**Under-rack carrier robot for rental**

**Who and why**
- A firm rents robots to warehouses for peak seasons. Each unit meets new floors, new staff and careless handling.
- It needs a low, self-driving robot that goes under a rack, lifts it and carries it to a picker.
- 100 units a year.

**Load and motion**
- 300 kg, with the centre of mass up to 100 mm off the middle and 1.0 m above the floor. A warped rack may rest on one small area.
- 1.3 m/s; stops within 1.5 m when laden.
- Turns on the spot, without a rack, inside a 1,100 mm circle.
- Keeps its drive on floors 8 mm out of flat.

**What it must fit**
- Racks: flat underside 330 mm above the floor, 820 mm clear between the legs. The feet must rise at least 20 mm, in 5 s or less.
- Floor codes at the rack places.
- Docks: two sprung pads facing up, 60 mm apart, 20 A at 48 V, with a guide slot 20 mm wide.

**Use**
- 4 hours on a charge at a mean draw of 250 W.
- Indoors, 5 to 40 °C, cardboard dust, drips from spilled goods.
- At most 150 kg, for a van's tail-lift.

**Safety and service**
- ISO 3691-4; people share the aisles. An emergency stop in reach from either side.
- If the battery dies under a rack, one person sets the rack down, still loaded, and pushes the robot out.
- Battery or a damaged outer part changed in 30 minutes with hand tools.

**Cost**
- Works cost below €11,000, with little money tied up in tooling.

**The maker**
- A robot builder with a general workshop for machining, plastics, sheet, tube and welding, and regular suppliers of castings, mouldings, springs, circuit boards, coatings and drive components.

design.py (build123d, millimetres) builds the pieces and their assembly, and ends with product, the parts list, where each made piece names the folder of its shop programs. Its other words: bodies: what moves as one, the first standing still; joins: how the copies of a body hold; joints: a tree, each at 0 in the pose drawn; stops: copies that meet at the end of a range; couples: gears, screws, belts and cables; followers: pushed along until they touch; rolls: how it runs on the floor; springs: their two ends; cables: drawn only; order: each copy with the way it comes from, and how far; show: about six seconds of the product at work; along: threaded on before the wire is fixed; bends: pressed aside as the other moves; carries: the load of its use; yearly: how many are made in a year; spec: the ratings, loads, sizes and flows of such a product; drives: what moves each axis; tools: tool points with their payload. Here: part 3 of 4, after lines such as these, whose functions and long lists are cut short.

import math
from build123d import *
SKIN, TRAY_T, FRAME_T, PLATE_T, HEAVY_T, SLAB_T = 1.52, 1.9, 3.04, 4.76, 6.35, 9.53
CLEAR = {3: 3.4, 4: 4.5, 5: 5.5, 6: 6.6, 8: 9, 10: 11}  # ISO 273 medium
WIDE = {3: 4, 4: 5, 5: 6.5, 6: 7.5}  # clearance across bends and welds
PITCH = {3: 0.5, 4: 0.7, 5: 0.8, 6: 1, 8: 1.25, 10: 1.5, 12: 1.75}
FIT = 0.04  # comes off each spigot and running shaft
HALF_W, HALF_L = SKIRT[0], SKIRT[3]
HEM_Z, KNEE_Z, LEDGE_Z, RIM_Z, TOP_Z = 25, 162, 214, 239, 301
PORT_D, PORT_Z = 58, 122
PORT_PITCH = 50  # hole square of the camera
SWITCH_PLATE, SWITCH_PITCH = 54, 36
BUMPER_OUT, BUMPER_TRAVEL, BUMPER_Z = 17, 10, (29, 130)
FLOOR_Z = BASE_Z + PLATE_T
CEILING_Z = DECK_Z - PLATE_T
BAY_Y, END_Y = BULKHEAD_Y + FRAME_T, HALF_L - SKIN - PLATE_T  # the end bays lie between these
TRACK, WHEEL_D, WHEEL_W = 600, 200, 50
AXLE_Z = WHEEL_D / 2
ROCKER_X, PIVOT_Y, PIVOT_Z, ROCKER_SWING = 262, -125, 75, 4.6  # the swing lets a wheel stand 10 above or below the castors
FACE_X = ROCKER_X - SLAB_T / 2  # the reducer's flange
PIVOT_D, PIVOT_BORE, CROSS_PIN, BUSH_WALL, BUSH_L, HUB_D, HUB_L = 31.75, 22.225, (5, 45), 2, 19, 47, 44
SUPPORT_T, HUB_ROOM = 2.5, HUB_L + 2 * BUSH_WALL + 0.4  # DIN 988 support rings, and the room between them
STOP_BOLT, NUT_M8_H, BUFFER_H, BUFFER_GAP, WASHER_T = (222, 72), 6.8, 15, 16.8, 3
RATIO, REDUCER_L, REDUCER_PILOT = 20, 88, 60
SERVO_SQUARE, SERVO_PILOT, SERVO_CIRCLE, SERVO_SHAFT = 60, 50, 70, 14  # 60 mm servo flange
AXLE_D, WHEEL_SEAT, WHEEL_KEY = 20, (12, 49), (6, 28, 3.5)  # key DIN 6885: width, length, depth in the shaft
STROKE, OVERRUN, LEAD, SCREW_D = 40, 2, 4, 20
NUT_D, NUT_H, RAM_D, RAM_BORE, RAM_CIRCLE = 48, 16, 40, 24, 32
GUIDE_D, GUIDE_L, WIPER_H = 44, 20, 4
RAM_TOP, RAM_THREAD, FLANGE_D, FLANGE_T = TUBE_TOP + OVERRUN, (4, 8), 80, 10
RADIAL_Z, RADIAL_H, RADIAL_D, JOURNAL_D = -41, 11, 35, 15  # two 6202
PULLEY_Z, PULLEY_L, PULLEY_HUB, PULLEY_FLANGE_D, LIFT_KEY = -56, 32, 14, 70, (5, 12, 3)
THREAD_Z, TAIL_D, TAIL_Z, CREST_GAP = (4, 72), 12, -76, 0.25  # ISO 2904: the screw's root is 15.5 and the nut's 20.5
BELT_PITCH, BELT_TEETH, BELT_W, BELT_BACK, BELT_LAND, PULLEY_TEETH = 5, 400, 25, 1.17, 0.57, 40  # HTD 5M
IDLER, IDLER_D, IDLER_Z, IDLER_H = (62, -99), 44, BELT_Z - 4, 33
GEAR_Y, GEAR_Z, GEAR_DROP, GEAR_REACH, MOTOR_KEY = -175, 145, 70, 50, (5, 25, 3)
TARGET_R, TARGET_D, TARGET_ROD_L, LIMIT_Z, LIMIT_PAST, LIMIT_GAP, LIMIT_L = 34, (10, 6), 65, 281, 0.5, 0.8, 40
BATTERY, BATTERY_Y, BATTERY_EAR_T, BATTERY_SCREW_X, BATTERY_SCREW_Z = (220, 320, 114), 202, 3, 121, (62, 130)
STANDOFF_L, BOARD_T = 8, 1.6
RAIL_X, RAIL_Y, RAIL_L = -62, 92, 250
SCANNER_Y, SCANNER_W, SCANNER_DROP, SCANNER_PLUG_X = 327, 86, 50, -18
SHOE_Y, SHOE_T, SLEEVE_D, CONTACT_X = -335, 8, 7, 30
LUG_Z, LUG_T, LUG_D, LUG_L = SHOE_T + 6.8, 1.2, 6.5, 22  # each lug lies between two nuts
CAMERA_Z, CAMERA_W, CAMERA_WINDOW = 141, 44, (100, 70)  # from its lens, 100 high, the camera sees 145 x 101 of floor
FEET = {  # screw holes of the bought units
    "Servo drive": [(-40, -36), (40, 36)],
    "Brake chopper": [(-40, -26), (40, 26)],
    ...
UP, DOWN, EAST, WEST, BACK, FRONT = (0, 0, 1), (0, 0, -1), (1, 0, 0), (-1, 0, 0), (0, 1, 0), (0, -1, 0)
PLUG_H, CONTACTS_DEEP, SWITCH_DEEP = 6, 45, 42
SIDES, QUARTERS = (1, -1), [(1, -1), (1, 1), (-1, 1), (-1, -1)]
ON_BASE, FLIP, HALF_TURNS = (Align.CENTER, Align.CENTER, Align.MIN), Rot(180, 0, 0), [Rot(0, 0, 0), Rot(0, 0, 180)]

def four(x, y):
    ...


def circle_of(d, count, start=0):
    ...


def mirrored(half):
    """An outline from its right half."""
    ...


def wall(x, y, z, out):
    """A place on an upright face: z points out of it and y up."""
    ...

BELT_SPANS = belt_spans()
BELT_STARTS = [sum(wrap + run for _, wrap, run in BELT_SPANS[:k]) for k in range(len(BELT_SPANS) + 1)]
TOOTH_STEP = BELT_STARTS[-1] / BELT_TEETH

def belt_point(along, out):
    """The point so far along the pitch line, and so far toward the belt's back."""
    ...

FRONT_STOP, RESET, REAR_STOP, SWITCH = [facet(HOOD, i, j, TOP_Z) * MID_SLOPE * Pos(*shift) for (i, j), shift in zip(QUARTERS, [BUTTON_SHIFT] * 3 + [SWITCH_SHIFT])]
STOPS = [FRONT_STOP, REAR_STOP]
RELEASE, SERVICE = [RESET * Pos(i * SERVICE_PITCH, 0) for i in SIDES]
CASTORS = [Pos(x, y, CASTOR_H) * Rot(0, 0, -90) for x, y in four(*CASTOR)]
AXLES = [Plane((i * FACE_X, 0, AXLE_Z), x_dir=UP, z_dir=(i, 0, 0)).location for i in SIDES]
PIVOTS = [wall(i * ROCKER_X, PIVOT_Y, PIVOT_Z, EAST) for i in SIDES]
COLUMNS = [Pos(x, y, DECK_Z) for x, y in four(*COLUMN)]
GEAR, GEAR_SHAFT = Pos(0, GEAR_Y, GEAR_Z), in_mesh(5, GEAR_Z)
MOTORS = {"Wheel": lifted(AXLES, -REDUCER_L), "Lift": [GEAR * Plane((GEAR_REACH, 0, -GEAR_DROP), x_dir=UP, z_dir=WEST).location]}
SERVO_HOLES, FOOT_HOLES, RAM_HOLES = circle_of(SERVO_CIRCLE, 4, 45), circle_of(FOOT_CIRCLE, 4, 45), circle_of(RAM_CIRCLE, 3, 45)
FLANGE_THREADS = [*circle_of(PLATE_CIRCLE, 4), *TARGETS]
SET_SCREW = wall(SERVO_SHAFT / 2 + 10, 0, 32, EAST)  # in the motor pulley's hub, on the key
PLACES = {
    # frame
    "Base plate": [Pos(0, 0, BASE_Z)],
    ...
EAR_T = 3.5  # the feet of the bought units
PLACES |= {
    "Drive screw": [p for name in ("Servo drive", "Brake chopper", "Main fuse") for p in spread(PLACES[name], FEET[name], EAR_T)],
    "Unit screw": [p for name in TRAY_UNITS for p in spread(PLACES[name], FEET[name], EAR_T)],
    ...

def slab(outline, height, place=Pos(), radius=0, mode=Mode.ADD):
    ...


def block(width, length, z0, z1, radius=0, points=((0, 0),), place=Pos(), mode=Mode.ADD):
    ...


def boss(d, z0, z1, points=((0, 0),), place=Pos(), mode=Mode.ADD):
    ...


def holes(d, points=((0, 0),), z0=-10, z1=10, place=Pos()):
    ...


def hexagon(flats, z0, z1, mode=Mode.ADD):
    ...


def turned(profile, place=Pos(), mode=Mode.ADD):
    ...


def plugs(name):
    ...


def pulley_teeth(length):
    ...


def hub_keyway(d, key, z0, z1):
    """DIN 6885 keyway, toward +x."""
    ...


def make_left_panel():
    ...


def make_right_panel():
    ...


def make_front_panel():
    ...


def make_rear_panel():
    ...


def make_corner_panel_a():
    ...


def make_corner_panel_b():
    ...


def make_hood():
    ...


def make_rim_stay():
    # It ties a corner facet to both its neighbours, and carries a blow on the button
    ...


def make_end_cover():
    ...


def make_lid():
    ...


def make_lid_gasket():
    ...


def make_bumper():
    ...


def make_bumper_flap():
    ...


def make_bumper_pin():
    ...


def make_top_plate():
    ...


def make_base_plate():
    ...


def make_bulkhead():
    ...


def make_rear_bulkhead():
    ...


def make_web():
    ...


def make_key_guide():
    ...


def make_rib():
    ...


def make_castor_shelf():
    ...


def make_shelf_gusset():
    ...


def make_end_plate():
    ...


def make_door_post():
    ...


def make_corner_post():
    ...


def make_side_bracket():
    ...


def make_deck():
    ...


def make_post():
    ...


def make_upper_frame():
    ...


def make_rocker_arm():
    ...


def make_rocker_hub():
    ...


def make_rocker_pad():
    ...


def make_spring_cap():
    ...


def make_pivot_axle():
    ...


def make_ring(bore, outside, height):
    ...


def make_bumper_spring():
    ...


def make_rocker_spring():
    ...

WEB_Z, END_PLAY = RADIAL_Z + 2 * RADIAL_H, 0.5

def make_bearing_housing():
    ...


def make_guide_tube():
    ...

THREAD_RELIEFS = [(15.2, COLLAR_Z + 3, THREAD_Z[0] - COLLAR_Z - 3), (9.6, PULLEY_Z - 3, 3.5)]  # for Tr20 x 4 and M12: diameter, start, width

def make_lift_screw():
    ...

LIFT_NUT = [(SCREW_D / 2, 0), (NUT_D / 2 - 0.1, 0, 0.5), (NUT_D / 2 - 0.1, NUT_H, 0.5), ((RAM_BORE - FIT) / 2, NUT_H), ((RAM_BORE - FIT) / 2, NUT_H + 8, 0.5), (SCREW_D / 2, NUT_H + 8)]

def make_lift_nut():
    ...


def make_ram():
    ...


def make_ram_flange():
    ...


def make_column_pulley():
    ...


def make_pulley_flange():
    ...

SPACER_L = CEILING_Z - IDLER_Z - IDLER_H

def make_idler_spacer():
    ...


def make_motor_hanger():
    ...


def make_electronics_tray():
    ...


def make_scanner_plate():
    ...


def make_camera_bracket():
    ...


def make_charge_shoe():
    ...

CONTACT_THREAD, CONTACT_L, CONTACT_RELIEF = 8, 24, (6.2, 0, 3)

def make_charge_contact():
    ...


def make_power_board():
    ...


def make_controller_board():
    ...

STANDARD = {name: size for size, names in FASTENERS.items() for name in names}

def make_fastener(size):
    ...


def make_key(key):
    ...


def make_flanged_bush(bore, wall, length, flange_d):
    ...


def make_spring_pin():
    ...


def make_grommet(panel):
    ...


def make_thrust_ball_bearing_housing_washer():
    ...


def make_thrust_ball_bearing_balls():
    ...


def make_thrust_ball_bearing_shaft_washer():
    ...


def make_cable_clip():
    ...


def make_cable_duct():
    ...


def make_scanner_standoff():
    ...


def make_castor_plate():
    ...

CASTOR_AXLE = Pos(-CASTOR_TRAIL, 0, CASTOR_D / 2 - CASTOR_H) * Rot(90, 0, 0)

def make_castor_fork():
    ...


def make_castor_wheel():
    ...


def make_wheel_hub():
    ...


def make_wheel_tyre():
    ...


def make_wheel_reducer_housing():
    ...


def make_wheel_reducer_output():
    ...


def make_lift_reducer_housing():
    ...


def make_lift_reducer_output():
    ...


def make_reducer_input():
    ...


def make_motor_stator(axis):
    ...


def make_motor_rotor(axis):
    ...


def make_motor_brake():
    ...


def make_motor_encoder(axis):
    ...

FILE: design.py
def make_motor_pulley():
    with BuildPart() as pulley:
        pulley_teeth(BELT_W + 2)
        boss(PULLEY_FLANGE_D, -1.5, 0)
        boss(PULLEY_FLANGE_D, BELT_W + 2, BELT_W + 3.5)
        boss(36, BELT_W + 2, 36)
        Hole(SERVO_SHAFT / 2)
        hub_keyway(SERVO_SHAFT, MOTOR_KEY, -2, 36)
        holes(5, place=SET_SCREW)
    return pulley.part


def make_idler_sleeve():
    with BuildPart() as sleeve:
        turned([(5, 0), (8, 0), (8, 3), (11, 3), (11, IDLER_H - 3), (8, IDLER_H - 3), (8, IDLER_H), (5, IDLER_H)])
    return sleeve.part


def make_idler_roller():
    half = [(11.03, 2.9), (9, 2.9), (9, 1.5), (IDLER_D / 2 + 3, 1.5), (IDLER_D / 2 + 3, 3), (IDLER_D / 2, 3)]
    with BuildPart() as roller:
        turned(half + [(r, IDLER_H - z) for r, z in reversed(half)])
    return roller.part


def make_lift_belt():
    tooth = [(-1.45, 0), (-0.75, 1.9), (0.75, 1.9), (1.45, 0)]
    inside = Wire.make_polygon([belt_point(k * TOOTH_STEP + along, -BELT_LAND - depth) for k in range(BELT_TEETH) for along, depth in tooth])
    with BuildPart() as belt:
        with BuildLine() as back:
            for start, (_, wrap, run) in zip(BELT_STARTS, BELT_SPANS):
                ThreePointArc(*[belt_point(start + share * wrap, BELT_BACK) for share in (0, 0.5, 1)])
                Line(belt_point(start + wrap, BELT_BACK), belt_point(start + wrap + run, BELT_BACK))
        extrude(Face(back.wire(), [inside]), amount=BELT_W, dir=UP, clean=False)
    return belt.part


# ================================================================ bought electrics
def make_battery():
    ears, back = wall(0, BAY_Y - BATTERY_Y, -FLOOR_Z, BACK), BATTERY[1] / 2
    with BuildPart() as battery:
        block(2 * BATTERY_SCREW_X + 14, 90, 0, BATTERY_EAR_T, 4, [(0, sum(BATTERY_SCREW_Z) / 2)], ears)
        holes(WIDE[6], mirrored([(BATTERY_SCREW_X, z) for z in BATTERY_SCREW_Z]), place=ears)
        block(110, 64, 30, 38, 10, [(0, back)])  # handle
        block(94, 48, 30, 38, 4, [(0, back)], mode=Mode.SUBTRACT)
        block(*BATTERY[:2], 0, BATTERY[2], 6)
        plugs("Battery")
    return battery.part


def make_charge_lug():
    with BuildPart() as lug:
        boss(15, 0, LUG_T)
        block(6, 12, 0, LUG_T, points=[(0, 8)])
        boss(LUG_D, 10, LUG_L, place=wall(0, 0, LUG_D / 2 + 0.2, BACK))
        holes(CONTACT_THREAD + 0.4)
    return lug.part


def footed_case(name, foot, body, height):
    block(*foot, 0, EAR_T, 3)
    block(*body, EAR_T, height, 3)
    holes(CLEAR[4], FEET[name])
    plugs(name)


def make_cased_unit(name, foot, body, height):
    with BuildPart() as unit:
        footed_case(name, foot, body, height)
    return unit.part


def make_computer():
    with BuildPart() as computer:
        footed_case("Computer", (116, 126), (116, 100), 32)
        block(2, 90, 32, 44, points=mirrored([(x, 0) for x in range(34, 56, 7)]))  # fins and fan
        block(56, 56, 32, 44, 4)
        holes(52, z0=35, z1=44)
        boss(22, 35, 43)
        for k in range(7):
            block(16, 1.2, 35, 42, points=[(17, 3)], place=Rot(0, 0, 360 * k / 7))
    return computer.part


def make_equipment_rail():
    with BuildPart() as rail:  # IEC 60715 top hat, 35 x 7.5
        slab(mirrored([(13.5, 0), (13.5, 6.5), (17.5, 6.5), (17.5, 7.5), (12.5, 7.5), (12.5, 1)]), RAIL_L, wall(0, RAIL_L / 2, 0, FRONT))
        holes(CLEAR[4], FEET["Equipment rail"])
    return rail.part


def make_rail_module(name, width, height):
    clip = [(17.5, 7.5), (17.5, 6.5), (16, 6.5), (16, 2.5), (45, 2.5), (45, 30)]
    with BuildPart() as module:
        slab(mirrored(clip + ([(30, 30), (30, 44), (22, 44), (22, height)] if height > 30 else [])), width, wall(0, width / 2, 0, FRONT))
        plugs(name)
    return module.part


def make_laser_scanner():
    top = LEDGE_Z + 3 - CEILING_Z + SCANNER_DROP
    with BuildPart() as scanner:
        block(SCANNER_W, SCANNER_W, 0, top, 4)
        turned([(0, top), (33, top), (36, top + 24), (36, top + 30, 2), (0, top + 30)])
        holes(5, FEET["Laser scanner"], 0, 11)
        plugs("Laser scanner")
    return scanner.part


BEZEL_Y = 16


def make_docking_camera():
    with BuildPart() as camera:
        block(60, 60, 0, 4, 4)
        block(40, 40, 4, 32, 4)
        boss(PORT_D - 1, -3, 0)
        holes(24, [(0, -8)], -3, -1)  # main lens
        holes(6, [(-15, BEZEL_Y)], -3, -2)  # emitter
        holes(CLEAR[4], four(PORT_PITCH / 2, PORT_PITCH / 2))
        plugs("Docking camera")
    return camera.part


def make_camera_bezel():
    with BuildPart() as bezel:
        boss(11, -4.5, -3, [(0, BEZEL_Y)])
        holes(5, [(0, BEZEL_Y)])
    return bezel.part


def make_floor_camera():
    with BuildPart() as camera:
        block(CAMERA_W, CAMERA_W, -20, 20, 3)
        turned([(0, -20), (14, -20), (14, -36), (20, -36), (20, -44), (10, -44), (10, -41), (0, -41)])  # lens and ring light
        holes(4, mirrored([(12, 0)]), -7, 0, wall(0, -CAMERA_W / 2, 0, FRONT))
        plugs("Floor camera")
    return camera.part


def make_limit_switch():
    with BuildPart() as switch:
        boss(8, -LIMIT_L, 0)
    return switch.part


BARREL_ENDS, PLUNGER_TRAVEL = (-32, 5), 12


def make_bumper_switch():
    with BuildPart() as switch:
        boss(12, *BARREL_ENDS)
        holes(5.1, z0=0)
        holes(8.1, z0=-PLUNGER_TRAVEL - 2, z1=0)
    return switch.part


def make_bumper_switch_plunger():
    with BuildPart() as plunger:
        turned([(0, -2), (4, -2), (4, 0), (2.5, 0), (2.5, BUMPER_OUT, 0.8), (0, BUMPER_OUT)])
    return plunger.part


STOP_COLLAR, RESET_COLLAR, BUTTON_TRAVEL = 16, 8, 4


def make_button_body(collar):
    with BuildPart() as body:
        turned([(0, -13), (11, -13), (11, 0), (14.3, 0), (14.3, collar, 0.8), (9.1, collar), (9.1, -BUTTON_TRAVEL), (0, -BUTTON_TRAVEL)])
        turned([(13, 0), (15.3, 0), (15.3, 4, 0.6), (13, 4)])  # bezel
    return body.part


def make_emergency_stop_head():
    roof = STOP_COLLAR + BUTTON_TRAVEL
    with BuildPart() as head:
        with BuildSketch(Plane.XZ) as section:
            with BuildLine():
                Polyline((0, 37), (0, 0), (9, 0), (9, roof), (14.5, roof), (14.5, 13), (15.7, 13), (15.7, 27), (20, 29.5), (20, 33))
                RadiusArc((0, 37), (20, 33), 52)
            make_face()
            fillet(section.vertices().group_by(Axis.X)[-1], 1.5)
        revolve(axis=Axis.Z)
    return head.part


def make_reset_button_cap():
    with BuildPart() as cap:
        turned([(0, 0), (9, 0), (9, RESET_COLLAR + 1, 0.8), (0, RESET_COLLAR + 1)])
    return cap.part


def make_button_nut():
    with BuildPart() as nut:
        boss(29, -SKIN - 6, -SKIN)
        holes(3, circle_of(29, 6))
        holes(22)
    return nut.part


def make_button_contacts():
    with BuildPart() as contacts:
        block(29, 29, -19, -13, 2)
        block(38, 9.7, -CONTACTS_DEEP, -19, points=[(0, -5), (0, 5)])
        plugs("Button contacts")
    return contacts.part


SERVICE_DEEP = 16


def make_service_socket():
    with BuildPart() as socket:  # IEC 61076-2-101, M12
        hexagon(17, 0, 4)
        boss(15, 4, 11)
        boss(12, -SERVICE_DEEP, 0)
        holes(12, z0=3, z1=11)
        boss(8, 3, 10)
        holes(1.2, circle_of(5, 4), 4, 10)
    return socket.part


def make_main_switch_plate():
    with BuildPart() as plate:
        block(SWITCH_PLATE, SWITCH_PLATE, 0, 4, 4)
        holes(8)
        holes(4.2, four(SWITCH_PITCH / 2, SWITCH_PITCH / 2))
        holes(8, four(SWITCH_PITCH / 2, SWITCH_PITCH / 2), 1.8)
    return plate.part


def make_main_switch_face():
    with BuildPart() as face:  # it covers the four screws
        block(SWITCH_PLATE - 2, SWITCH_PLATE - 2, 4, 4.5, 3)
        holes(8)
    return face.part


def make_main_switch_body():
    with BuildPart() as body:
        block(43, 43, -20, -SKIN, 3)
        block(43, 36, -SWITCH_DEEP, -20, 2)
        holes(6.1)
        holes(4, four(SWITCH_PITCH / 2, SWITCH_PITCH / 2), -14, 0)
        plugs("Main switch body")
    return body.part


def make_main_switch_knob():
    with BuildPart() as knob:
        slab([(0, 19), (-6.5, 7), (-6, -31), (6, -31), (6.5, 7)], 18, Pos(0, 0, 7), 2.5)
        fillet(knob.edges().group_by(Axis.Z)[-1], 1.5)
        slab([(7, 25.5), (20, 17), (20, 25.5)], 20, wall(-10, 0, 0, EAST), mode=Mode.SUBTRACT)  # the pointer slopes
        turned([(0, -9.5), (3, -9.5), (3, 4.6), (18, 4.6), (18, 9, 1.5), (0, 9)])
    return knob.part


def make_antenna_base():
    with BuildPart() as base:
        hexagon(8, 0, 3)
        boss(6.35, -10, 13)
        boss(8, 5, 13)
    return base.part


def make_antenna():
    with BuildPart() as antenna:
        boss(8, 13, 58)
        fillet(antenna.edges().sort_by(Axis.Z)[-1], 3)
    return antenna.part


def make_antenna_flag():
    with BuildPart() as flag:
        boss(8.6, 18, 31)
        slab([(0, 20), (24, 8), (28, 19), (0, 32)], 0.4, Rot(0, 0, -75) * wall(0, 0.2, 0, FRONT), 3.5)
        holes(8, z1=32)
    return flag.part


def make_antenna_nut():
    with BuildPart() as nut:
        hexagon(8, 0, 2)
        holes(6.35)
    return nut.part


def placed(name, part=None):
    part = part or make_fastener(STANDARD[name])
    return [place * part for place in PLACES[name]]


if __name__ == "__main__":
    assembly = Compound(children=[
        *placed("Base plate", make_base_plate()),  # Base plate
        *placed("Bulkhead", make_bulkhead()),  # Bulkhead
        *placed("Rear bulkhead", make_rear_bulkhead()),  # Rear bulkhead
        *placed("Web", make_web()),  # Web
        *placed("Key guide", make_key_guide()),  # Key guide
        *placed("Rib", make_rib()),  # Rib
        *placed("Castor shelf", make_castor_shelf()),  # Castor shelf
        *placed("End plate", make_end_plate()),  # End plate
        *placed("Corner post", make_corner_post()),  # Corner post
        *placed("Shelf gusset", make_shelf_gusset()),  # Shelf gusset
        *placed("Door post", make_door_post()),  # Door post
        *placed("Deck nut"),  # Deck nut
        *placed("Side bracket", make_side_bracket()),  # Side bracket
        *placed("Side bracket screw"),  # Side bracket screw
        *placed("Deck", make_deck()),  # Deck
        *placed("Deck screw"),  # Deck screw
        *placed("Post", make_post()),  # Post
        *placed("Post foot screw"),  # Post foot screw
        *placed("Post head screw"),  # Post head screw
        *placed("Upper frame", make_upper_frame()),  # Upper frame
        *placed("Castor plate", make_castor_plate()),  # Castor plate
        *placed("Castor fork", make_castor_fork()),  # Castor fork
        *placed("Castor wheel", make_castor_wheel()),  # Castor wheel
        *placed("Castor screw"),  # Castor screw
        *placed("Castor nut"),  # Castor nut
        *placed("Rocker arm", make_rocker_arm()),  # Rocker arm
        *placed("Rocker hub", make_rocker_hub()),  # Rocker hub
        *placed("Rocker pad", make_rocker_pad()),  # Rocker pad
        *placed("Rocker bush", make_flanged_bush(PIVOT_D, BUSH_WALL, BUSH_L, 44)),  # Rocker bush
        *placed("Pivot axle", make_pivot_axle()),  # Pivot axle
        *placed("Pivot washer", make_ring(32, 45, SUPPORT_T)),  # Pivot washer
        *placed("Axle cross pin", make_spring_pin()),  # Axle cross pin
        *placed("Wheel reducer housing", make_wheel_reducer_housing()),  # Wheel reducer housing
        *placed("Wheel reducer output", make_wheel_reducer_output()),  # Wheel reducer output
        *placed("Wheel hub", make_wheel_hub()),  # Wheel hub
        *placed("Wheel tyre", make_wheel_tyre()),  # Wheel tyre
        *placed("Wheel reducer screw"),  # Wheel reducer screw
        *placed("Wheel key", make_key(WHEEL_KEY)),  # Wheel key
        *placed("Wheel washer", make_ring(9, 28, WASHER_T)),  # Wheel washer
        *placed("Wheel screw"),  # Wheel screw
        *placed("Wheel reducer input", make_reducer_input()),  # Wheel reducer input
        *placed("Wheel motor stator", make_motor_stator("Wheel")),  # Wheel motor stator
        *placed("Wheel motor rotor", make_motor_rotor("Wheel")),  # Wheel motor rotor
        *placed("Lift reducer input", make_reducer_input()),  # Lift reducer input
        *placed("Lift motor stator", make_motor_stator("Lift")),  # Lift motor stator
        *placed("Lift motor rotor", make_motor_rotor("Lift")),  # Lift motor rotor
        *placed("Wheel motor brake", make_motor_brake()),  # Wheel motor brake
        *placed("Lift motor brake", make_motor_brake()),  # Lift motor brake
        *placed("Wheel motor encoder", make_motor_encoder("Wheel")),  # Wheel motor encoder
        *placed("Lift motor encoder", make_motor_encoder("Lift")),  # Lift motor encoder
        *placed("Wheel motor screw"),  # Wheel motor screw
        *placed("Lift motor screw"),  # Lift motor screw
        *placed("Stop bolt"),  # Stop bolt
        *placed("Stop bolt nut"),  # Stop bolt nut
        *placed("Droop buffer", make_ring(7.8, 24, BUFFER_H)),  # Droop buffer
        *placed("Bump buffer", make_ring(7.8, 24, BUFFER_H)),  # Bump buffer
        *placed("Rocker spring", make_rocker_spring()),  # Rocker spring
        *placed("Spring cap", make_spring_cap()),  # Spring cap
        *placed("Spring nut"),  # Spring nut
        *placed("Bearing housing", make_bearing_housing()),  # Bearing housing
        *placed("Guide tube", make_guide_tube()),  # Guide tube
        *placed("Lift nut", make_lift_nut()),  # Lift nut
        *placed("Ram", make_ram()),  # Ram
        *placed("Thrust bearing housing washer", make_thrust_ball_bearing_housing_washer()),  # Thrust bearing housing washer
        *placed("Thrust bearing balls", make_thrust_ball_bearing_balls()),  # Thrust bearing balls
        *placed("Thrust bearing shaft washer", make_thrust_ball_bearing_shaft_washer()),  # Thrust bearing shaft washer
        *placed("Radial bearing outer ring", make_ring(21.5, RADIAL_D, RADIAL_H)),  # Radial bearing outer ring
        *placed("Radial bearing inner ring", make_ring(JOURNAL_D, 21.4, RADIAL_H)),  # Radial bearing inner ring
        *placed("Lift screw", make_lift_screw()),  # Lift screw
        *placed("Pulley shim", make_ring(JOURNAL_D + 0.1, 21, 1)),  # Pulley shim
        *placed("Pulley key", make_key(LIFT_KEY)),  # Pulley key
        *placed("Column pulley", make_column_pulley()),  # Column pulley
        *placed("Pulley flange", make_pulley_flange()),  # Pulley flange
        *placed("Pulley nut"),  # Pulley nut
        *placed("Guide bush", make_ring(RAM_D, GUIDE_D, GUIDE_L)),  # Guide bush
        *placed("Wiper", make_ring(RAM_D - FIT, NUT_D, WIPER_H)),  # Wiper
        *placed("Column screw"),  # Column screw
        *placed("Column nut"),  # Column nut
        *placed("Ram foot screw"),  # Ram foot screw
        *placed("Ram flange", make_ram_flange()),  # Ram flange
        *placed("Ram head screw"),  # Ram head screw
        *placed("Top plate", make_top_plate()),  # Top plate
        *placed("Top plate screw"),  # Top plate screw
        *placed("Limit target screw"),  # Limit target screw
        *placed("Limit target rod"),  # Limit target rod
        *placed("Limit target nut"),  # Limit target nut
        *placed("Lift belt", make_lift_belt()),  # Lift belt
        *placed("Idler sleeve", make_idler_sleeve()),  # Idler sleeve
        *placed("Idler roller", make_idler_roller()),  # Idler roller
        *placed("Idler spacer", make_idler_spacer()),  # Idler spacer
        *placed("Idler screw"),  # Idler screw
        *placed("Idler washer", make_ring(10.5, 20, 2)),  # Idler washer
        *placed("Idler nut"),  # Idler nut
        *placed("Motor hanger", make_motor_hanger()),  # Motor hanger
        *placed("Lift reducer housing", make_lift_reducer_housing()),  # Lift reducer housing
        *placed("Hanger nut"),  # Hanger nut
        *placed("Hanger screw"),  # Hanger screw
        *placed("Lift reducer output", make_lift_reducer_output()),  # Lift reducer output
        *placed("Lift reducer screw"),  # Lift reducer screw
        *placed("Motor key", make_key(MOTOR_KEY)),  # Motor key
        *placed("Motor pulley", make_motor_pulley()),  # Motor pulley
        *placed("Pulley set screw"),  # Pulley set screw
        *placed("Battery", make_battery()),  # Battery
        *placed("Battery screw"),  # Battery screw
        *placed("Battery nut"),  # Battery nut
        *placed("Brake chopper", make_cased_unit("Brake chopper", (96, 62), (96, 42), 30)),  # Brake chopper
        *placed("Servo drive", make_cased_unit("Servo drive", (96, 82), (96, 62), 30)),  # Servo drive
        *placed("Main fuse", make_cased_unit("Main fuse", (92, 26), (68, 26), 24)),  # Main fuse
        *placed("Charge shoe", make_charge_shoe()),  # Charge shoe
        *placed("Charge shoe sleeve", make_ring(5.3, SLEEVE_D, SHOE_T)),  # Charge shoe sleeve
        *placed("Charge shoe screw"),  # Charge shoe screw
        *placed("Charge contact", make_charge_contact()),  # Charge contact
        *placed("Charge contact nut"),  # Charge contact nut
        *placed("Charge lug", make_charge_lug()),  # Charge lug
        *placed("Camera bracket", make_camera_bracket()),  # Camera bracket
        *placed("Camera bracket screw"),  # Camera bracket screw
        *placed("Floor camera", make_floor_camera()),  # Floor camera
        *placed("Floor camera screw"),  # Floor camera screw
        *placed("Docking camera", make_docking_camera()),  # Docking camera
        *placed("Camera bezel", make_camera_bezel()),  # Camera bezel
        *placed("Port screw"),  # Port screw
        *placed("Laser scanner", make_laser_scanner()),  # Laser scanner
        *placed("Scanner plate", make_scanner_plate()),  # Scanner plate
        *placed("Scanner screw"),  # Scanner screw
        *placed("Scanner standoff", make_scanner_standoff()),  # Scanner standoff
        *placed("Scanner plate screw"),  # Scanner plate screw
        *placed("Cable duct", make_cable_duct()),  # Cable duct
        *placed("Deck grommet", make_grommet(PLATE_T)),  # Deck grommet
        *placed("Deck clip", make_cable_clip()),  # Deck clip
        *placed("Tray clip", make_cable_clip()),  # Tray clip
        *placed("Frame clip", make_cable_clip()),  # Frame clip
        *placed("Electronics tray", make_electronics_tray()),  # Electronics tray
        *placed("Tray screw"),  # Tray screw
        *placed("Tray grommet", make_grommet(TRAY_T)),  # Tray grommet
        *placed("Power board", make_power_board()),  # Power board
        *placed("Controller board", make_controller_board()),  # Controller board
        *placed("Contactor", make_cased_unit("Contactor", (44, 72), (44, 48), 48)),  # Contactor
        *placed("Computer", make_computer()),  # Computer
        *placed("Radio", make_cased_unit("Radio", (104, 50), (82, 50), 26)),  # Radio
        *placed("Equipment rail", make_equipment_rail()),  # Equipment rail
        *placed("Safety relay", make_rail_module("Safety relay", 90, 56)),  # Safety relay
        *placed("Terminal block", make_rail_module("Terminal block", 32, 30)),  # Terminal block
        *placed("Converter 24 V", make_rail_module("Converter 24 V", 52.5, 56)),  # Converter 24 V
        *placed("Converter 12 V", make_rail_module("Converter 12 V", 52.5, 56)),  # Converter 12 V
        *placed("Limit switch", make_limit_switch()),  # Limit switch
        *placed("Limit switch nut"),  # Limit switch nut
        *placed("Left panel", make_left_panel()),  # Left panel
        *placed("Right panel", make_right_panel()),  # Right panel
        *placed("Front panel", make_front_panel()),  # Front panel
        *placed("Rear panel", make_rear_panel()),  # Rear panel
        *placed("Corner panel A", make_corner_panel_a()),  # Corner panel A
        *placed("Corner panel B", make_corner_panel_b()),  # Corner panel B
        *placed("Side panel screw"),  # Side panel screw
        *placed("End panel screw"),  # End panel screw
        *placed("Corner panel screw"),  # Corner panel screw
        *placed("Upper corner screw"),  # Upper corner screw
        *placed("Ledge screw"),  # Ledge screw
        *placed("Hood", make_hood()),  # Hood
        *placed("Rim stay", make_rim_stay()),  # Rim stay
        *placed("Hood screw"),  # Hood screw
        *placed("Hood nut"),  # Hood nut
        *placed("End cover", make_end_cover()),  # End cover
        *placed("Cover top screw"),  # Cover top screw
        *placed("Cover slope screw"),  # Cover slope screw
        *placed("Lid gasket", make_lid_gasket()),  # Lid gasket
        *placed("Lid", make_lid()),  # Lid
        *placed("Lid screw"),  # Lid screw
        *placed("Bumper", make_bumper()),  # Bumper
        *placed("Bumper flap", make_bumper_flap()),  # Bumper flap
        *placed("Bumper screw"),  # Bumper screw
        *placed("Bumper pin", make_bumper_pin()),  # Bumper pin
        *placed("Bumper bush", make_flanged_bush(10, 1, 5.5, 18)),  # Bumper bush
        *placed("Bumper spring", make_bumper_spring()),  # Bumper spring
        *placed("Bumper switch", make_bumper_switch()),  # Bumper switch
        *placed("Bumper switch plunger", make_bumper_switch_plunger()),  # Bumper switch plunger
        *placed("Bumper switch nut"),  # Bumper switch nut
        *placed("Emergency stop body", make_button_body(STOP_COLLAR)),  # Emergency stop body
        *placed("Emergency stop head", make_emergency_stop_head()),  # Emergency stop head
        *placed("Emergency stop nut", make_button_nut()),  # Emergency stop nut
        *placed("Emergency stop contacts", make_button_contacts()),  # Emergency stop contacts
        *placed("Reset button body", make_button_body(RESET_COLLAR)),  # Reset button body
        *placed("Reset button cap", make_reset_button_cap()),  # Reset button cap
        *placed("Reset button nut", make_button_nut()),  # Reset button nut
        *placed("Reset button contacts", make_button_contacts()),  # Reset button contacts
        *placed("Release button body", make_button_body(RESET_COLLAR)),  # Release button body
        *placed("Release button cap", make_reset_button_cap()),  # Release button cap
        *placed("Release button nut", make_button_nut()),  # Release button nut
        *placed("Release button contacts", make_button_contacts()),  # Release button contacts
        *placed("Service socket", make_service_socket()),  # Service socket
        *placed("Service socket nut"),  # Service socket nut
        *placed("Main switch plate", make_main_switch_plate()),  # Main switch plate
        *placed("Main switch face", make_main_switch_face()),  # Main switch face
        *placed("Main switch body", make_main_switch_body()),  # Main switch body
        *placed("Main switch knob", make_main_switch_knob()),  # Main switch knob
        *placed("Main switch screw"),  # Main switch screw
        *placed("Antenna base", make_antenna_base()),  # Antenna base
        *placed("Antenna", make_antenna()),  # Antenna
        *placed("Antenna flag", make_antenna_flag()),  # Antenna flag
        *placed("Antenna nut", make_antenna_nut()),  # Antenna nut
        *placed("Drive screw"),  # Drive screw
        *placed("Unit screw"),  # Unit screw
        *placed("Rail screw"),  # Rail screw
        *placed("Tray nut"),  # Tray nut
        *placed("Board standoff", make_ring(3, 4.2, STANDOFF_L)),  # Board standoff
        *placed("Board screw"),  # Board screw
    ])


# ================================================================ the product
def every(*names):
    return [f"{name}-{k + 1}" for name in names for k in range(len(PLACES[name]))]


def share(k, count, *names):
    """The copies that belong to the k-th of count like modules."""
    return [copy for name in names for size in [len(PLACES[name]) // count] for copy in every(name)[k * size:(k + 1) * size]]


def joined(name, host, how):
    """Each copy of name with the copy of host that it sits on."""
    return [[copy, seat, how] for k, seat in enumerate(every(host)) for copy in share(k, len(PLACES[host]), name)]

def threads(d, z0, z1, points=((0, 0),), place=Pos(), male=False, pitch=None):
    return [{"male": male, "d": d, "pitch": pitch or PITCH[d], "from": (place * Pos(x, y, z0)).position, "to": (place * Pos(x, y, z1)).position} for x, y in points]


RED, BLACK = "#d9231c gloss paint", "black paint"
MADE = {
    ("steel DC01", RED): ["Left panel", "Right panel", "Front panel", "Rear panel", "Corner panel A", "Corner panel B", "Hood", "Rim stay", "End cover"],
    ("steel DC01", "gloss black paint"): ["Bumper"],
    ("structural steel S355", RED): ["Deck"],  # an off-centre rack may rest on one column
    ("structural steel S355", BLACK): ["Pivot axle"],
    ("mild steel S235", BLACK): [
        "Base plate", "Bulkhead", "Rear bulkhead", "Web", "Rib", "Castor shelf", "Shelf gusset", "End plate", "Door post", "Corner post", "Rocker arm", "Rocker hub", "Rocker pad", "Key guide"],
    ("mild steel S235", "zinc steel"): ["Side bracket", "Motor hanger", "Camera bracket", "Pulley flange"],
    ("free-cutting steel 11SMnPb30", "zinc steel"): ["Post", "Ram flange", "Idler spacer"],
    ("stainless steel 303", "stainless steel"): ["Bumper pin", "Ram"],
    ("steel C45", "bright steel"): ["Lift screw"],
    ("spring steel", "blackened steel"): ["Bumper spring", "Rocker spring"],
    ("aluminium 6061-T6", "aluminium"): ["Top plate", "Upper frame", "Bearing housing", "Guide tube", "Column pulley", "Spring cap"],
    ("aluminium 5052-H32", "aluminium"): ["Electronics tray", "Scanner plate"],
    ("aluminium 5052-H32", RED): ["Lid"],
    ("rubber EPDM", "black rubber"): ["Lid gasket", "Bumper flap"],
    ("phosphor bronze", "bronze"): ["Lift nut"],
    ("brass C360", "brass"): ["Charge contact"],
    ("acetal (POM)", "white plastic"): ["Charge shoe"],
    ("FR4", "green"): ["Power board", "Controller board"],
}
PIECES = {name: {"folder": name.lower().replace(" ", "_"), "material": material, "finish": finish} for (material, finish), names in MADE.items() for name in names}
PIECES["Lift screw"]["threads"] = threads(SCREW_D, *THREAD_Z, male=True, pitch=LEAD) + threads(TAIL_D, TAIL_Z, THREAD_RELIEFS[1][1], male=True)
PIECES["Ram flange"]["threads"] = threads(6, 0, FLANGE_T, FLANGE_THREADS)
PIECES["Idler spacer"]["threads"] = threads(10, 0, SPACER_L)
PIECES["Lift nut"]["threads"] = threads(SCREW_D, 0, LIFT_NUT[-1][1], pitch=LEAD)
PIECES |= {name: {"bought": size} for name, size in STANDARD.items()}
for pale in ("End panel screw", "Corner panel screw", "Upper corner screw", "Hood screw", "Cover top screw", "Cover slope screw"):
    PIECES[pale]["finish"] = "grey steel"
PIECES["Main switch screw"]["finish"] = "zinc steel"
PIECES |= {name: {"bought": "BEARING 6202"} for name in ("Radial bearing outer ring", "Radial bearing inner ring")}
PIECES |= {"Board standoff": {"bought": "STANDOFF M3x8"}, "Idler washer": {"bought": "ISO7089 M10"}}

SERVO = "servo motor 48 V {} W, 3000 rpm, {} N m, 60 mm flange, with 17-bit encoder and {} N m spring brake 24 V 7 W"
UNITS = {  # what is bought, and its pieces: material, finish, grams, threads
    "heavy-duty swivel castor, top plate 100 x 85, 80 x 40 crowned polyurethane on cast iron, 300 kg": {
        "Castor plate": ("zinc steel", "zinc steel", 450), "Castor fork": ("zinc steel", "zinc steel", 480), "Castor wheel": ("polyurethane", "grey", 600)},
    "drive wheel 200 x 50, polyurethane on aluminium, bore 20 with keyway, 500 kg": {
        "Wheel hub": ("aluminium", "aluminium", 1180), "Wheel tyre": ("polyurethane", "dark grey rubber", 520)},
    SERVO.format(400, 1.27, 1.0): {  # stronger brakes could tip a high rack in reverse
        "Wheel motor stator": ("steel", BLACK, 950), "Wheel motor rotor": ("steel", "bright steel", 420), "Wheel motor brake": ("steel", "grey steel", 400), "Wheel motor encoder": ("pa6", "black plastic", 90)},
    SERVO.format(200, 0.64, 1.5) + ", double shaft with 6 mm hexagon socket": {
        "Lift motor stator": ("steel", BLACK, 650), "Lift motor rotor": ("steel", "bright steel", 300), "Lift motor brake": ("steel", "grey steel", 400), "Lift motor encoder": ("pa6", "black plastic", 90)},
    "planetary reducer 80 mm, 20:1, 120 N m, sealed output bearings for 2 kN radial": {
        "Wheel reducer housing": ("steel", "grey steel", 1400, threads(6, 0, -13, SERVO_HOLES) + threads(5, -REDUCER_L, 12 - REDUCER_L, SERVO_HOLES)),
        "Wheel reducer output": ("steel", "bright steel", 900, threads(8, WHEEL_SEAT[1] - 1, WHEEL_SEAT[1] - 21)),
        "Wheel reducer input": ("steel", "bright steel", 100)},
    "right-angle planetary reducer 60 mm, 20:1, 40 N m": {
        "Lift reducer housing": ("steel", "grey steel", 1150, threads(5, 0, -12, SERVO_HOLES) + threads(5, 0, 12, SERVO_HOLES, GEAR.inverse() * MOTORS["Lift"][0])),
        "Lift reducer output": ("steel", "bright steel", 600), "Lift reducer input": ("steel", "bright steel", 100)},
    "timing belt HTD 5M, 5 mm pitch, 25 wide, 2000 long, 400 teeth, endless": {"Lift belt": ("polyurethane rubber", "black rubber", 200)},
    "timing pulley HTD 5M, 40 teeth, 25 mm belt, bore 14, keyway": {"Motor pulley": ("aluminium 6061", "aluminium", 240, threads(5, 1, -8, place=SET_SCREW))},
    "flanged belt idler 44 x 27 on two sealed ball bearings, bore 10": {"Idler sleeve": ("steel", "bright steel", 65), "Idler roller": ("aluminium 6061", "aluminium", 100)},
    "thrust ball bearing 51104, 20 x 35 x 10": {
        f"Thrust bearing {part}": ("bearing steel 100Cr6", "ground steel", grams) for part, grams in (("housing washer", 14.4), ("balls", 9.8), ("shaft washer", 14.8))},
    "wrapped composite bush 40 x 44 x 20, PTFE lined": {"Guide bush": ("steel with bronze and PTFE lining", "tin-plated steel", 40)},
    "flanged composite bush 31.75 x 35.75 x 19, flange 44": {"Rocker bush": ("steel with bronze and PTFE lining", "tin-plated steel", 38)},
    "support washer DIN 988 32 x 45 x 2.5": {"Pivot washer": ("spring steel", "bright steel", 15)},
    "slotted spring pin ISO 8752 5 x 45, heavy duty": {"Axle cross pin": ("spring steel", "blackened steel", 4.2)},
    "flanged composite bush 10 x 12 x 5.5, flange 18": {"Bumper bush": ("steel with bronze and PTFE lining", "tin-plated steel", 2.6)},
    "rod wiper 40 x 48 x 4, metal cased": {"Wiper": ("rubber NBR", "black rubber", 6)},
    "hollow rubber buffer 24 x 15 for an 8 mm rod": {"Droop buffer": ("rubber", "black rubber", 7)},
    "hollow rubber buffer 24 x 15, bore 8": {"Bump buffer": ("rubber", "black rubber", 7)},
    "parallel key DIN6885 A 6 x 6 x 28, steel C45": {"Wheel key": ("steel C45", "bright steel", 7.5)},
    "parallel key DIN6885 A 5 x 5 x 12, steel C45": {"Pulley key": ("steel C45", "bright steel", 2.1)},
    "parallel key DIN6885 A 5 x 5 x 25, steel C45": {"Motor key": ("steel C45", "bright steel", 4.7)},
    "large washer ISO 7094 M8, 9 x 28 x 3": {"Wheel washer": ("steel", "zinc steel", 13)},
    "spacer sleeve 5.3 x 7 x 8": {"Charge shoe sleeve": ("steel", "zinc steel", 1)},
    "shim ring DIN 988 15 x 21 x 1": {"Pulley shim": ("steel", "bright steel", 1.3)},
    "hexagon standoff M5 x 50, male and female": {"Scanner standoff": ("steel", "zinc steel", 21, threads(5, 0, 12) + threads(5, SCANNER_DROP, SCANNER_DROP + 6, male=True))},
    "rubber grommet 35 x 28, groove 2": {"Tray grommet": ("rubber", "black rubber", 5.3)},
    "rubber grommet 35 x 28, groove 5": {"Deck grommet": ("rubber", "black rubber", 6.5)},
    **{f"self-adhesive cable clip 14 x 14, {colour}": {name: ("pa6", f"{colour} plastic", 0.3)} for name, colour in (("Deck clip", "black"), ("Tray clip", "white"))},
    "self-adhesive cable trunking 32 x 16, 400 long": {"Cable duct": ("pvc", "black plastic", 52)},
    "tubular cable lug 6 mm2, M8": {"Charge lug": ("copper", "tin-plated copper", 4)},
    "LiFePO4 battery pack 48 V 30 Ah in a steel case with ears and handle, with BMS (protection, thermistor, charge relay, CAN)": {"Battery": ("steel", "blue paint", 15000)},
    "bolt-down fuse 40 A 58 V in a covered holder": {"Main fuse": ("pa6", "black plastic", 70)},
    "servo drive 48 V, 12 A, 30 A peak, CANopen, with separate 48 V logic supply, quick stop input, two-channel safe torque off, brake request and encoder outputs": {
        "Servo drive": ("aluminium", "dark grey paint", 300)},
    "brake chopper (shunt regulator) 58 V, 15 A peak, with 4 ohm resistor for 1 kJ a stop": {"Brake chopper": ("aluminium", "black anodised aluminium", 260)},
    "DC contactor 100 A 72 V, coil 24 V 4 W with suppressor and mirror contact": {"Contactor": ("pa6", "black plastic", 190)},
    "navigation computer 12 V 35 W with fan, USB 3 and three Ethernet ports": {"Computer": ("aluminium", "black anodised aluminium", 650)},
    "industrial Wi-Fi radio 12 V 4 W": {"Radio": ("aluminium", "grey paint", 130)},
    "top-hat rail 35 x 7.5, 250 long": {"Equipment rail": ("zinc steel", "zinc steel", 85)},
    "programmable two-channel safety relay 24 V 5 W, with speed and ramp monitor (SLS, SS1), 24 inputs, 12 safe outputs 2 A and one volt-free contact, rail clip": {"Safety relay": ("pa6", "yellow plastic", 380)},
    "distribution terminal block 24 V 10 A, two poles, two inlets with decoupling diodes, rail clip": {"Terminal block": ("pa6", "orange plastic", 60)},
    "DC/DC converter 48 V to 24 V 60 W, rail clip": {"Converter 24 V": ("pa6", "grey plastic", 216)},
    "DC/DC converter 48 V to 12 V 60 W, rail clip": {"Converter 12 V": ("pa6", "grey plastic", 216)},
    "safety laser scanner (lidar) type 3, 270 degrees, 5 m protective field, 60 ms, two OSSD outputs and Ethernet, 24 V 6 W": {"Laser scanner": ("pc", "black plastic", 480, threads(5, 0, 11, FEET["Laser scanner"]))},
    "depth camera with inertial unit, USB 3, 5 V 2 W": {"Docking camera": ("aluminium", "black plastic", 110), "Camera bezel": ("aluminium", "aluminium", 1)},
    "floor code camera with ring light, USB 3, 5 V 3 W": {"Floor camera": ("aluminium", "black anodised aluminium", 150, threads(4, 0, -7, mirrored([(12, 0)]), wall(0, -CAMERA_W / 2, 0, FRONT)))},
    "panel socket M12, 4 poles, 24 V 4 A": {"Service socket": ("brass", "nickel", 18, threads(12, -SERVICE_DEEP, 0, male=True, pitch=1))},
    "inductive limit switch M8, 24 V, 2 mm range": {"Limit switch": ("stainless steel", "stainless steel", 15, threads(8, -LIMIT_L, 0, male=True, pitch=1))},
    "overtravel plunger safety switch M12, 2 NC, 24 V 2 A, trips at 1 mm, forced open at 2 mm, 12 mm travel": {
        "Bumper switch": ("brass", "nickel", 22, threads(12, *BARREL_ENDS, male=True, pitch=1)), "Bumper switch plunger": ("stainless steel", "stainless steel", 3)},
    "emergency stop button 22 mm with long collar, 40 mm mushroom, twist release, 2 NC, 24 V 3 A": {
        "Emergency stop body": ("pa6", "black plastic", 14, threads(22, -13, -0.5, male=True, pitch=1.5)), "Emergency stop head": ("pa6", "red plastic", 14),
        "Emergency stop nut": ("pa6", "grey plastic", 4, threads(22, -SKIN - 6, -SKIN, pitch=1.5)), "Emergency stop contacts": ("pa6", "grey plastic", 28)},
    **{unit: {
        f"{name} body": ("pa6", "black plastic", 10, threads(22, -13, -0.5, male=True, pitch=1.5)), f"{name} cap": ("pa6", f"{colour} plastic", 3),
        f"{name} nut": ("pa6", "grey plastic", 4, threads(22, -SKIN - 6, -SKIN, pitch=1.5)), f"{name} contacts": ("pa6", "grey plastic", 28),
    } for name, unit, colour in (("Reset button", "flush push button 22 mm, 2 NO", "blue"), ("Release button", "latching flush push button 22 mm, 1 NO and 1 NC", "yellow"))},
    "rotary cam switch 40 A 60 V DC, 0-1, 2-pole, plate 54 x 54": {
        "Main switch plate": ("aluminium", "aluminium", 20), "Main switch knob": ("pa6", "black plastic", 12),
        "Main switch body": ("pa6", "black plastic", 95, threads(4, -SKIN, -14, four(SWITCH_PITCH / 2, SWITCH_PITCH / 2)))},
    "self-adhesive legend plate 52 x 52 for a cam switch": {"Main switch face": ("aluminium", "aluminium", 3.6)},
    "stub antenna 2.4 GHz with SMA bulkhead socket and marker flag": {
        "Antenna base": ("brass", "brass", 7, threads(6.35, -10, 0, male=True, pitch=0.7)), "Antenna": ("abs", "black plastic", 4),
        "Antenna flag": ("pvc", "white plastic", 0.3), "Antenna nut": ("brass", "brass", 0.4, threads(6.35, 0, 2, pitch=0.7))},
}
PIECES |= {name: {"bought": unit, **dict(zip(("material", "finish", "grams", "threads"), data))} for unit, parts in UNITS.items() for name, data in parts.items()}
PIECES["Frame clip"] = PIECES["Tray clip"]

# ---------------------------------------------------------------- bodies and joints
HANDS = list(enumerate(("left", "right")))
BODIES = {
    "frame": ["Base plate-1"],
    "platform": every("Top plate", "Top plate screw", "Ram flange", "Ram head screw", "Ram", "Ram foot screw", "Lift nut", "Limit target screw", "Limit target rod", "Limit target nut"),
    "lift pulley": every("Lift reducer output", "Motor key", "Motor pulley", "Pulley set screw"),
    "lift rotor": every("Lift motor rotor", "Lift reducer input"),
    "bumper": every("Bumper", "Bumper flap", "Bumper screw", "Bumper pin"),
    "main switch": every("Main switch knob"),
    "reset": every("Reset button cap"),
    "release": every("Release button cap"),
}


def joint(name, kind, on, place, moves=None, **more):
    """A joint about or along the z of place."""
    return {"name": name, "type": kind, "on": on, "moves": moves or name, "at": place.position, "axis": Plane(place).z_dir, **more}


JOINTS = [
    joint("lift", "slide", "frame", PLACES["Top plate"][0], "platform", range=[-OVERRUN, STROKE + OVERRUN]),
    joint("lift pulley", "hinge", "frame", GEAR),
    joint("lift rotor", "hinge", "frame", MOTORS["Lift"][0]),
    joint("bumper", "slide", "frame", wall(0, -HALF_L, AXLE_Z, BACK), range=[0, BUMPER_TRAVEL]),
    joint("main switch", "hinge", "frame", SWITCH * FLIP, range=[0, 90], holds_by=["Main switch knob-1", "Main switch body-1"]),
    joint("reset", "slide", "frame", RESET * FLIP, range=[0, BUTTON_TRAVEL], holds_by=["Reset button cap-1", "Reset button body-1"]),  # its own spring returns it
    joint("release", "slide", "frame", RELEASE * FLIP, range=[0, BUTTON_TRAVEL], holds_by=["Release button cap-1", "Release button body-1"]),
]
LIMIT_STOPS = [
    {"joint": "lift", "at": -OVERRUN, "between": ["Ram flange-1", "Guide tube-1"]},
    {"joint": "lift", "at": STROKE + OVERRUN, "between": ["Lift nut-1", "Guide tube-1"]},
    {"joint": "bumper", "at": 0, "between": ["Bumper pin-1", "Bumper bush-1"]},
    {"joint": "bumper", "at": BUMPER_TRAVEL, "between": ["Bumper-1", "Front panel-1"]},
]
COUPLES = [  # listed from each axis back to its motor; the power runs the other way
    *[{"follows": f"screw {n}", "drive": "lift", "ratio": -360 / LEAD, "between": [f"Lift screw-{n}", f"Lift nut-{n}"]} for n in range(1, 5)],
    *[{"follows": f"screw {n}", "drive": "screw 1", "between": [f"Column pulley-{n}", "Column pulley-1"], "belt": "Lift belt-1"} for n in (2, 3, 4)],
    {"follows": "lift pulley", "drive": "screw 1", "between": ["Motor pulley-1", "Column pulley-1"], "belt": "Lift belt-1"},
    {"follows": "lift rotor", "drive": "lift pulley", "ratio": RATIO, "between": ["Lift reducer input-1", "Lift reducer output-1"], "unit": True},
]
SPRINGS, FOLLOWERS, DRIVES = [], [], []
for k, hand in HANDS:
    n, rocker, wheel, rotor = k + 1, f"{hand} rocker", f"{hand} wheel", f"{hand} rotor"
    BODIES |= {
        rocker: share(
            k, 2, "Rocker arm", "Rocker hub", "Rocker pad", "Rocker bush", "Wheel reducer housing", "Wheel reducer screw",
            "Wheel motor stator", "Wheel motor brake", "Wheel motor encoder", "Wheel motor screw"),
        wheel: share(k, 2, "Wheel reducer output", "Wheel key", "Wheel hub", "Wheel tyre", "Wheel washer", "Wheel screw"),
        rotor: share(k, 2, "Wheel motor rotor", "Wheel reducer input"),
        f"idler {n}": [f"Idler roller-{n}"],
        f"stop {n}": [f"Emergency stop head-{n}"],
    }
    JOINTS += [
        joint(rocker, "hinge", "frame", PIVOTS[k], range=[-ROCKER_SWING, ROCKER_SWING]),
        joint(wheel, "hinge", rocker, wall(SIDES[k] * TRACK / 2, 0, AXLE_Z, EAST)),
        joint(rotor, "hinge", rocker, wall(SIDES[k] * (FACE_X - REDUCER_L), 0, AXLE_Z, EAST)),
        joint(f"idler {n}", "hinge", "frame", PLACES["Idler roller"][k]),
        joint(f"stop {n}", "slide", "frame", STOPS[k] * FLIP, range=[0, BUTTON_TRAVEL], holds_by=[f"Emergency stop head-{n}", f"Emergency stop body-{n}"]),
    ]
    LIMIT_STOPS += [{"joint": rocker, "at": way * ROCKER_SWING, "between": [f"Rocker pad-{n}", f"{buffer} buffer-{n}"]} for way, buffer in ((-1, "Droop"), (1, "Bump"))]
    SPRINGS.append({"copy": f"Rocker spring-{n}", "from": [rocker, PLACES["Rocker spring"][k].position], "to": ["frame", PLACES["Spring cap"][k].position]})
    COUPLES += [
        {"follows": rotor, "drive": wheel, "ratio": RATIO, "between": [f"Wheel reducer input-{n}", f"Wheel reducer output-{n}"], "unit": True},
        {"follows": f"idler {n}", "drive": "screw 1", "between": [f"Idler roller-{n}", "Column pulley-1"], "belt": "Lift belt-1", "crossed": True},
    ]
    # 1.27 N m x 20 x 0.94; the peak is the drive's current limit
    DRIVES.append({"joint": wheel, "by": [f"Wheel motor stator-{n}", f"Wheel motor rotor-{n}"], "rated": 23, "peak": 40, "speed": 750, "brake": True})
# 0.64 N m x 20 x 0.9 on Tr20 x 4 screws of 35% efficiency gives 6.3 kN
DRIVES.append({"joint": "lift", "by": ["Lift motor stator-1", "Lift motor rotor-1"], "rated": 4700, "peak": 6300, "speed": 10, "brake": True})
for k in range(4):
    n, seat = k + 1, PLACES["Bumper spring"][k]
    BODIES |= {
        f"screw {n}": share(k, 4, "Lift screw", "Thrust bearing balls", "Thrust bearing shaft washer", "Radial bearing inner ring", "Pulley shim", "Pulley key", "Column pulley", "Pulley flange", "Pulley nut"),
        f"castor swivel {n}": [f"Castor fork-{n}"],
        f"castor wheel {n}": [f"Castor wheel-{n}"],
        f"bumper switch {n}": [f"Bumper switch plunger-{n}"],
    }
    JOINTS += [
        joint(f"screw {n}", "hinge", "frame", COLUMNS[k] * Pos(0, 0, WEB_Z)),
        joint(f"castor swivel {n}", "hinge", "frame", CASTORS[k]),
        joint(f"castor wheel {n}", "hinge", f"castor swivel {n}", CASTORS[k] * CASTOR_AXLE * FLIP),
        joint(f"bumper switch {n}", "slide", "frame", PLACES["Bumper switch"][k] * FLIP, range=[0, PLUNGER_TRAVEL]),
    ]
    SPRINGS.append({"copy": f"Bumper spring-{n}", "from": ["frame", seat.position], "to": ["bumper", (seat * Pos(0, 0, BUMPER_OUT)).position]})
    FOLLOWERS.append({"joint": f"bumper switch {n}", "between": [f"Bumper switch plunger-{n}", "Bumper-1"], "toward": -1})

BULKHEADS = every("Bulkhead", "Rear bulkhead")
JOINS = [
    # MIG stitch welds; tabs and slots locate the plates
    *[pair for name in ("Bulkhead", "Rear bulkhead", "Web", "Rib", "End plate", "Door post", "Corner post") for pair in joined(name, "Base plate", "weld")],
    *[[copy, host, "weld"] for k, host in enumerate(BULKHEADS) for copy in share(k, 2, "Rib", "Castor shelf", "Shelf gusset")],
    *[[copy, host, "weld"] for k, host in enumerate(every("End plate", "End plate", "Door post")) for copy in share(k, 4, "Rib", "Castor shelf")],
    *[[web, host, "weld"] for web in every("Web") for host in BULKHEADS + every("Pivot axle")], ["Key guide-1", "Web-1", "weld"],
    *[pair for name in ("Rib", "Shelf gusset") for pair in joined(name, "Castor shelf", "weld")],
    *[pair for name in ("Rocker hub", "Rocker pad") for pair in joined(name, "Rocker arm", "weld")], *joined("Rim stay", "Hood", "weld"),
    # Clinched nuts, wrapped bushes and wipers are sold oversize, and the thrust washer sits on a j6 seat; all are drawn at their seat's size
    *[pair for name, host in (
        ("Battery nut", "Rear bulkhead"), ("Column nut", "Deck"), ("Hanger nut", "Motor hanger"), ("Hood nut", "Hood"), ("Tray nut", "Electronics tray"), ("Board standoff", "Electronics tray"),
        ("Rocker bush", "Rocker hub"), ("Axle cross pin", "Pivot axle"), ("Guide bush", "Guide tube"), ("Wiper", "Guide tube"), ("Thrust bearing shaft washer", "Lift screw"),
        ("Droop buffer", "Stop bolt"), ("Bump buffer", "Stop bolt"),
    ) for pair in joined(name, host, "press")],
    *joined("Thrust bearing housing washer", "Bearing housing", "rests"),  # free to centre itself; the platform's weight holds it on its shoulder
    *[[bush, "End plate-1", "press"] for bush in every("Bumper bush")],
    *[[nut, host, "press"] for k, host in enumerate(every("Bulkhead", "Rear bulkhead")) for nut in share(k, 2, "Deck nut")],
    *joined("Deck clip", "Deck", "glue"), *joined("Cable duct", "Deck", "glue"), *joined("Tray clip", "Electronics tray", "glue"), *joined("Frame clip", "Upper frame", "glue"),
    *joined("Bumper flap", "Bumper", "glue"), *joined("Main switch face", "Main switch plate", "glue"),
    *[[module, "Equipment rail-1", "clamp"] for module in every("Safety relay", "Terminal block", "Converter 24 V", "Converter 12 V")],
]


# ---------------------------------------------------------------- order of assembly
def put(copies, way=None, travel=40):
    """One step; way: a direction, or a place along whose z the copies come."""
    return {"put": copies, "from": Plane(way).z_dir if isinstance(way, Location) else way, "travel": travel} if way is not None else {"put": copies}


def steer(copies, *moves):
    """One step of several straight moves, each a direction and a length, from the copies' place outward."""
    return {"put": copies, "path": [Vector(way) * length for way, length in moves]}


def place_of(copy):
    name, _, number = copy.rpartition("-")
    return PLACES[name][int(number) - 1]


def fit(copies, travel=30):
    """Steps that bring each copy in along its own z, one kind and one direction a step."""
    steps = {}
    for copy in copies:
        steps.setdefault((copy.rpartition("-")[0], *(round(v, 3) for v in Plane(place_of(copy)).z_dir)), []).append(copy)
    return [put(step, place_of(step[0]), travel) for step in steps.values()]


def module(name, steps, way, travel):
    return [{"group": name, "steps": steps}, put([f"@{name}"], way, travel)]


def drive_module(k, hand):
    def own(*names):
        return share(k, 2, *names)

    out, inward = AXLES[k], AXLES[k] * FLIP
    (outer_washer, inner_washer), (outer_pin, inner_pin) = [own(name)[::SIDES[k]] for name in ("Pivot washer", "Axle cross pin")]
    return [
        put([inner_pin], BACK, 45), put([inner_washer], out, 75),
        {"group": f"{hand} drive", "steps": [
            put(own("Rocker arm")), put(own("Rocker hub"), WEST, 50), put(own("Rocker pad"), DOWN), *fit(own("Rocker bush")),
            put(own("Wheel reducer housing", "Wheel reducer output", "Wheel reducer input"), inward, 60), *fit(own("Wheel reducer screw")),
            put(own("Wheel motor stator", "Wheel motor rotor", "Wheel motor brake", "Wheel motor encoder"), inward), *fit(own("Wheel motor screw", "Wheel key")),
        ]},
        put([f"@{hand} drive"], out, 330),
        put([outer_washer], out, 20), put([outer_pin], BACK, 45),
        put(own("Wheel hub", "Wheel tyre"), out, 100), *fit(own("Wheel washer", "Wheel screw")),
    ]


def castor_bay(k):
    end, side = (FRONT, BACK)[k // 2], (EAST, WEST, WEST, EAST)[k]
    return [put(share(k, 4, "Castor shelf"), end), put(share(k, 4, "Rib"), side, 15), steer(share(k, 4, "Shelf gusset"), (UP, 4), (end, 220))]


def end_frame(k, name):
    return module(name, [put([BULKHEADS[k]]), put(share(k, 2, "Deck nut"), DOWN, 180), *castor_bay(2 * k), *castor_bay(2 * k + 1)], UP, 180)


def into_nose(name):
    """Behind the end plate: the inner two from above, the outer two under the castor shelves from the open corners."""
    return [steer([copy], (BACK, 45), (way, 160)) for copy, way in zip(every(name), (WEST, UP, UP, EAST))]


def idler(k):
    return {"group": f"idler {k + 1}", "steps": [put(share(k, 2, "Idler spacer")), put(share(k, 2, "Idler sleeve", "Idler roller"), DOWN), *fit(share(k, 2, "Idler screw"), 85)]}


def lift_column(k):
    def own(*names):
        return share(k, 4, *names)

    bearings = zip(own("Radial bearing outer ring"), own("Radial bearing inner ring"))
    return [
        put(own("Bearing housing"), UP, 60), put(own("Thrust bearing housing washer", "Thrust bearing balls", "Thrust bearing shaft washer"), UP),
        put(own("Lift screw"), UP, 100), *[put(list(rings), DOWN, 70) for rings in bearings],
        put(own("Pulley shim"), DOWN), *fit(own("Pulley key"), 10), put(own("Column pulley"), DOWN, 60), put(own("Pulley flange"), DOWN), *fit(own("Pulley nut")),
        *module(f"ram {k + 1}", [
            put(own("Guide tube")), *fit(own("Guide bush", "Wiper")), put(own("Ram"), UP, 80), put(own("Lift nut"), DOWN), *fit(own("Ram foot screw")),
        ], UP, 80),
        *fit(own("Column screw"), 100),
    ]


def scanner_mount(k):
    return module(f"scanner {k + 1}", [put(share(k, 2, "Scanner plate")), *fit(share(k, 2, "Laser scanner", "Scanner screw"))], DOWN, 60)


def buttons(name, cap):
    return [step for k, place in enumerate(PLACES[f"{name} body"]) for step in (
        put([f"{name} body-{k + 1}", f"{name} {cap}-{k + 1}"], place, 20), put([f"{name} nut-{k + 1}"], place * FLIP, 20), put([f"{name} contacts-{k + 1}"], place * FLIP, 20))]


CASTOR_NUTS = [[nut for nut, (_, j) in zip(every("Castor nut"), QUARTERS * 4) if j == i] for i in SIDES]
CORNER_PANELS = every("Corner panel A", "Corner panel B")
ORDER = [
    put(["Base plate-1"]), put(every("Web"), UP), put(["Pivot axle-1"], EAST, 680), put(["Key guide-1"], EAST, 220),
    *end_frame(0, "front bulkhead"), *end_frame(1, "rear bulkhead"), *[put(every(name), UP, 200) for name in ("End plate", "Door post", "Corner post")],
    steer(every("Battery nut"), (FRONT, 20), (UP, 160)),
    *into_nose("Bumper bush"), *into_nose("Bumper pin"),
    *module("charge shoe", [put(["Charge shoe-1"]), put(every("Charge contact"), DOWN),
        *fit(share(0, 2, "Charge contact nut") + every("Charge lug", "Charge shoe sleeve")), *fit(share(1, 2, "Charge contact nut"))], DOWN, 30), *fit(every("Charge shoe screw")),
    *[put(share(k, 4, "Bumper switch", "Bumper switch plunger"), BACK) for k in range(4)],
    *into_nose("Bumper switch nut"), put(every("Docking camera", "Camera bezel"), BACK), *fit(every("Port screw")),
    *[step for k, hand in HANDS for step in drive_module(k, hand)],
    *[put([f"{name}-{k + 1}"], BACK, 60) for k in range(2) for name in ("Stop bolt nut", "Droop buffer")], *fit(every("Stop bolt"), 170),
    *fit(every("Bump buffer", "Rocker spring", "Spring cap", "Spring nut"), 130),  # with the wheel hanging, the nut starts before the spring bears
    *[put(share(k, 4, "Castor plate", "Castor fork", "Castor wheel"), DOWN, 140) for k in range(4)], *fit(every("Castor screw"), 100),
    *[steer(nuts, (DOWN, 14), (way, 15), (DOWN, 110)) for nuts, way in zip(CASTOR_NUTS, (EAST, WEST))],
    put(every("Side bracket"), UP, 180), *fit(every("Side bracket screw")),
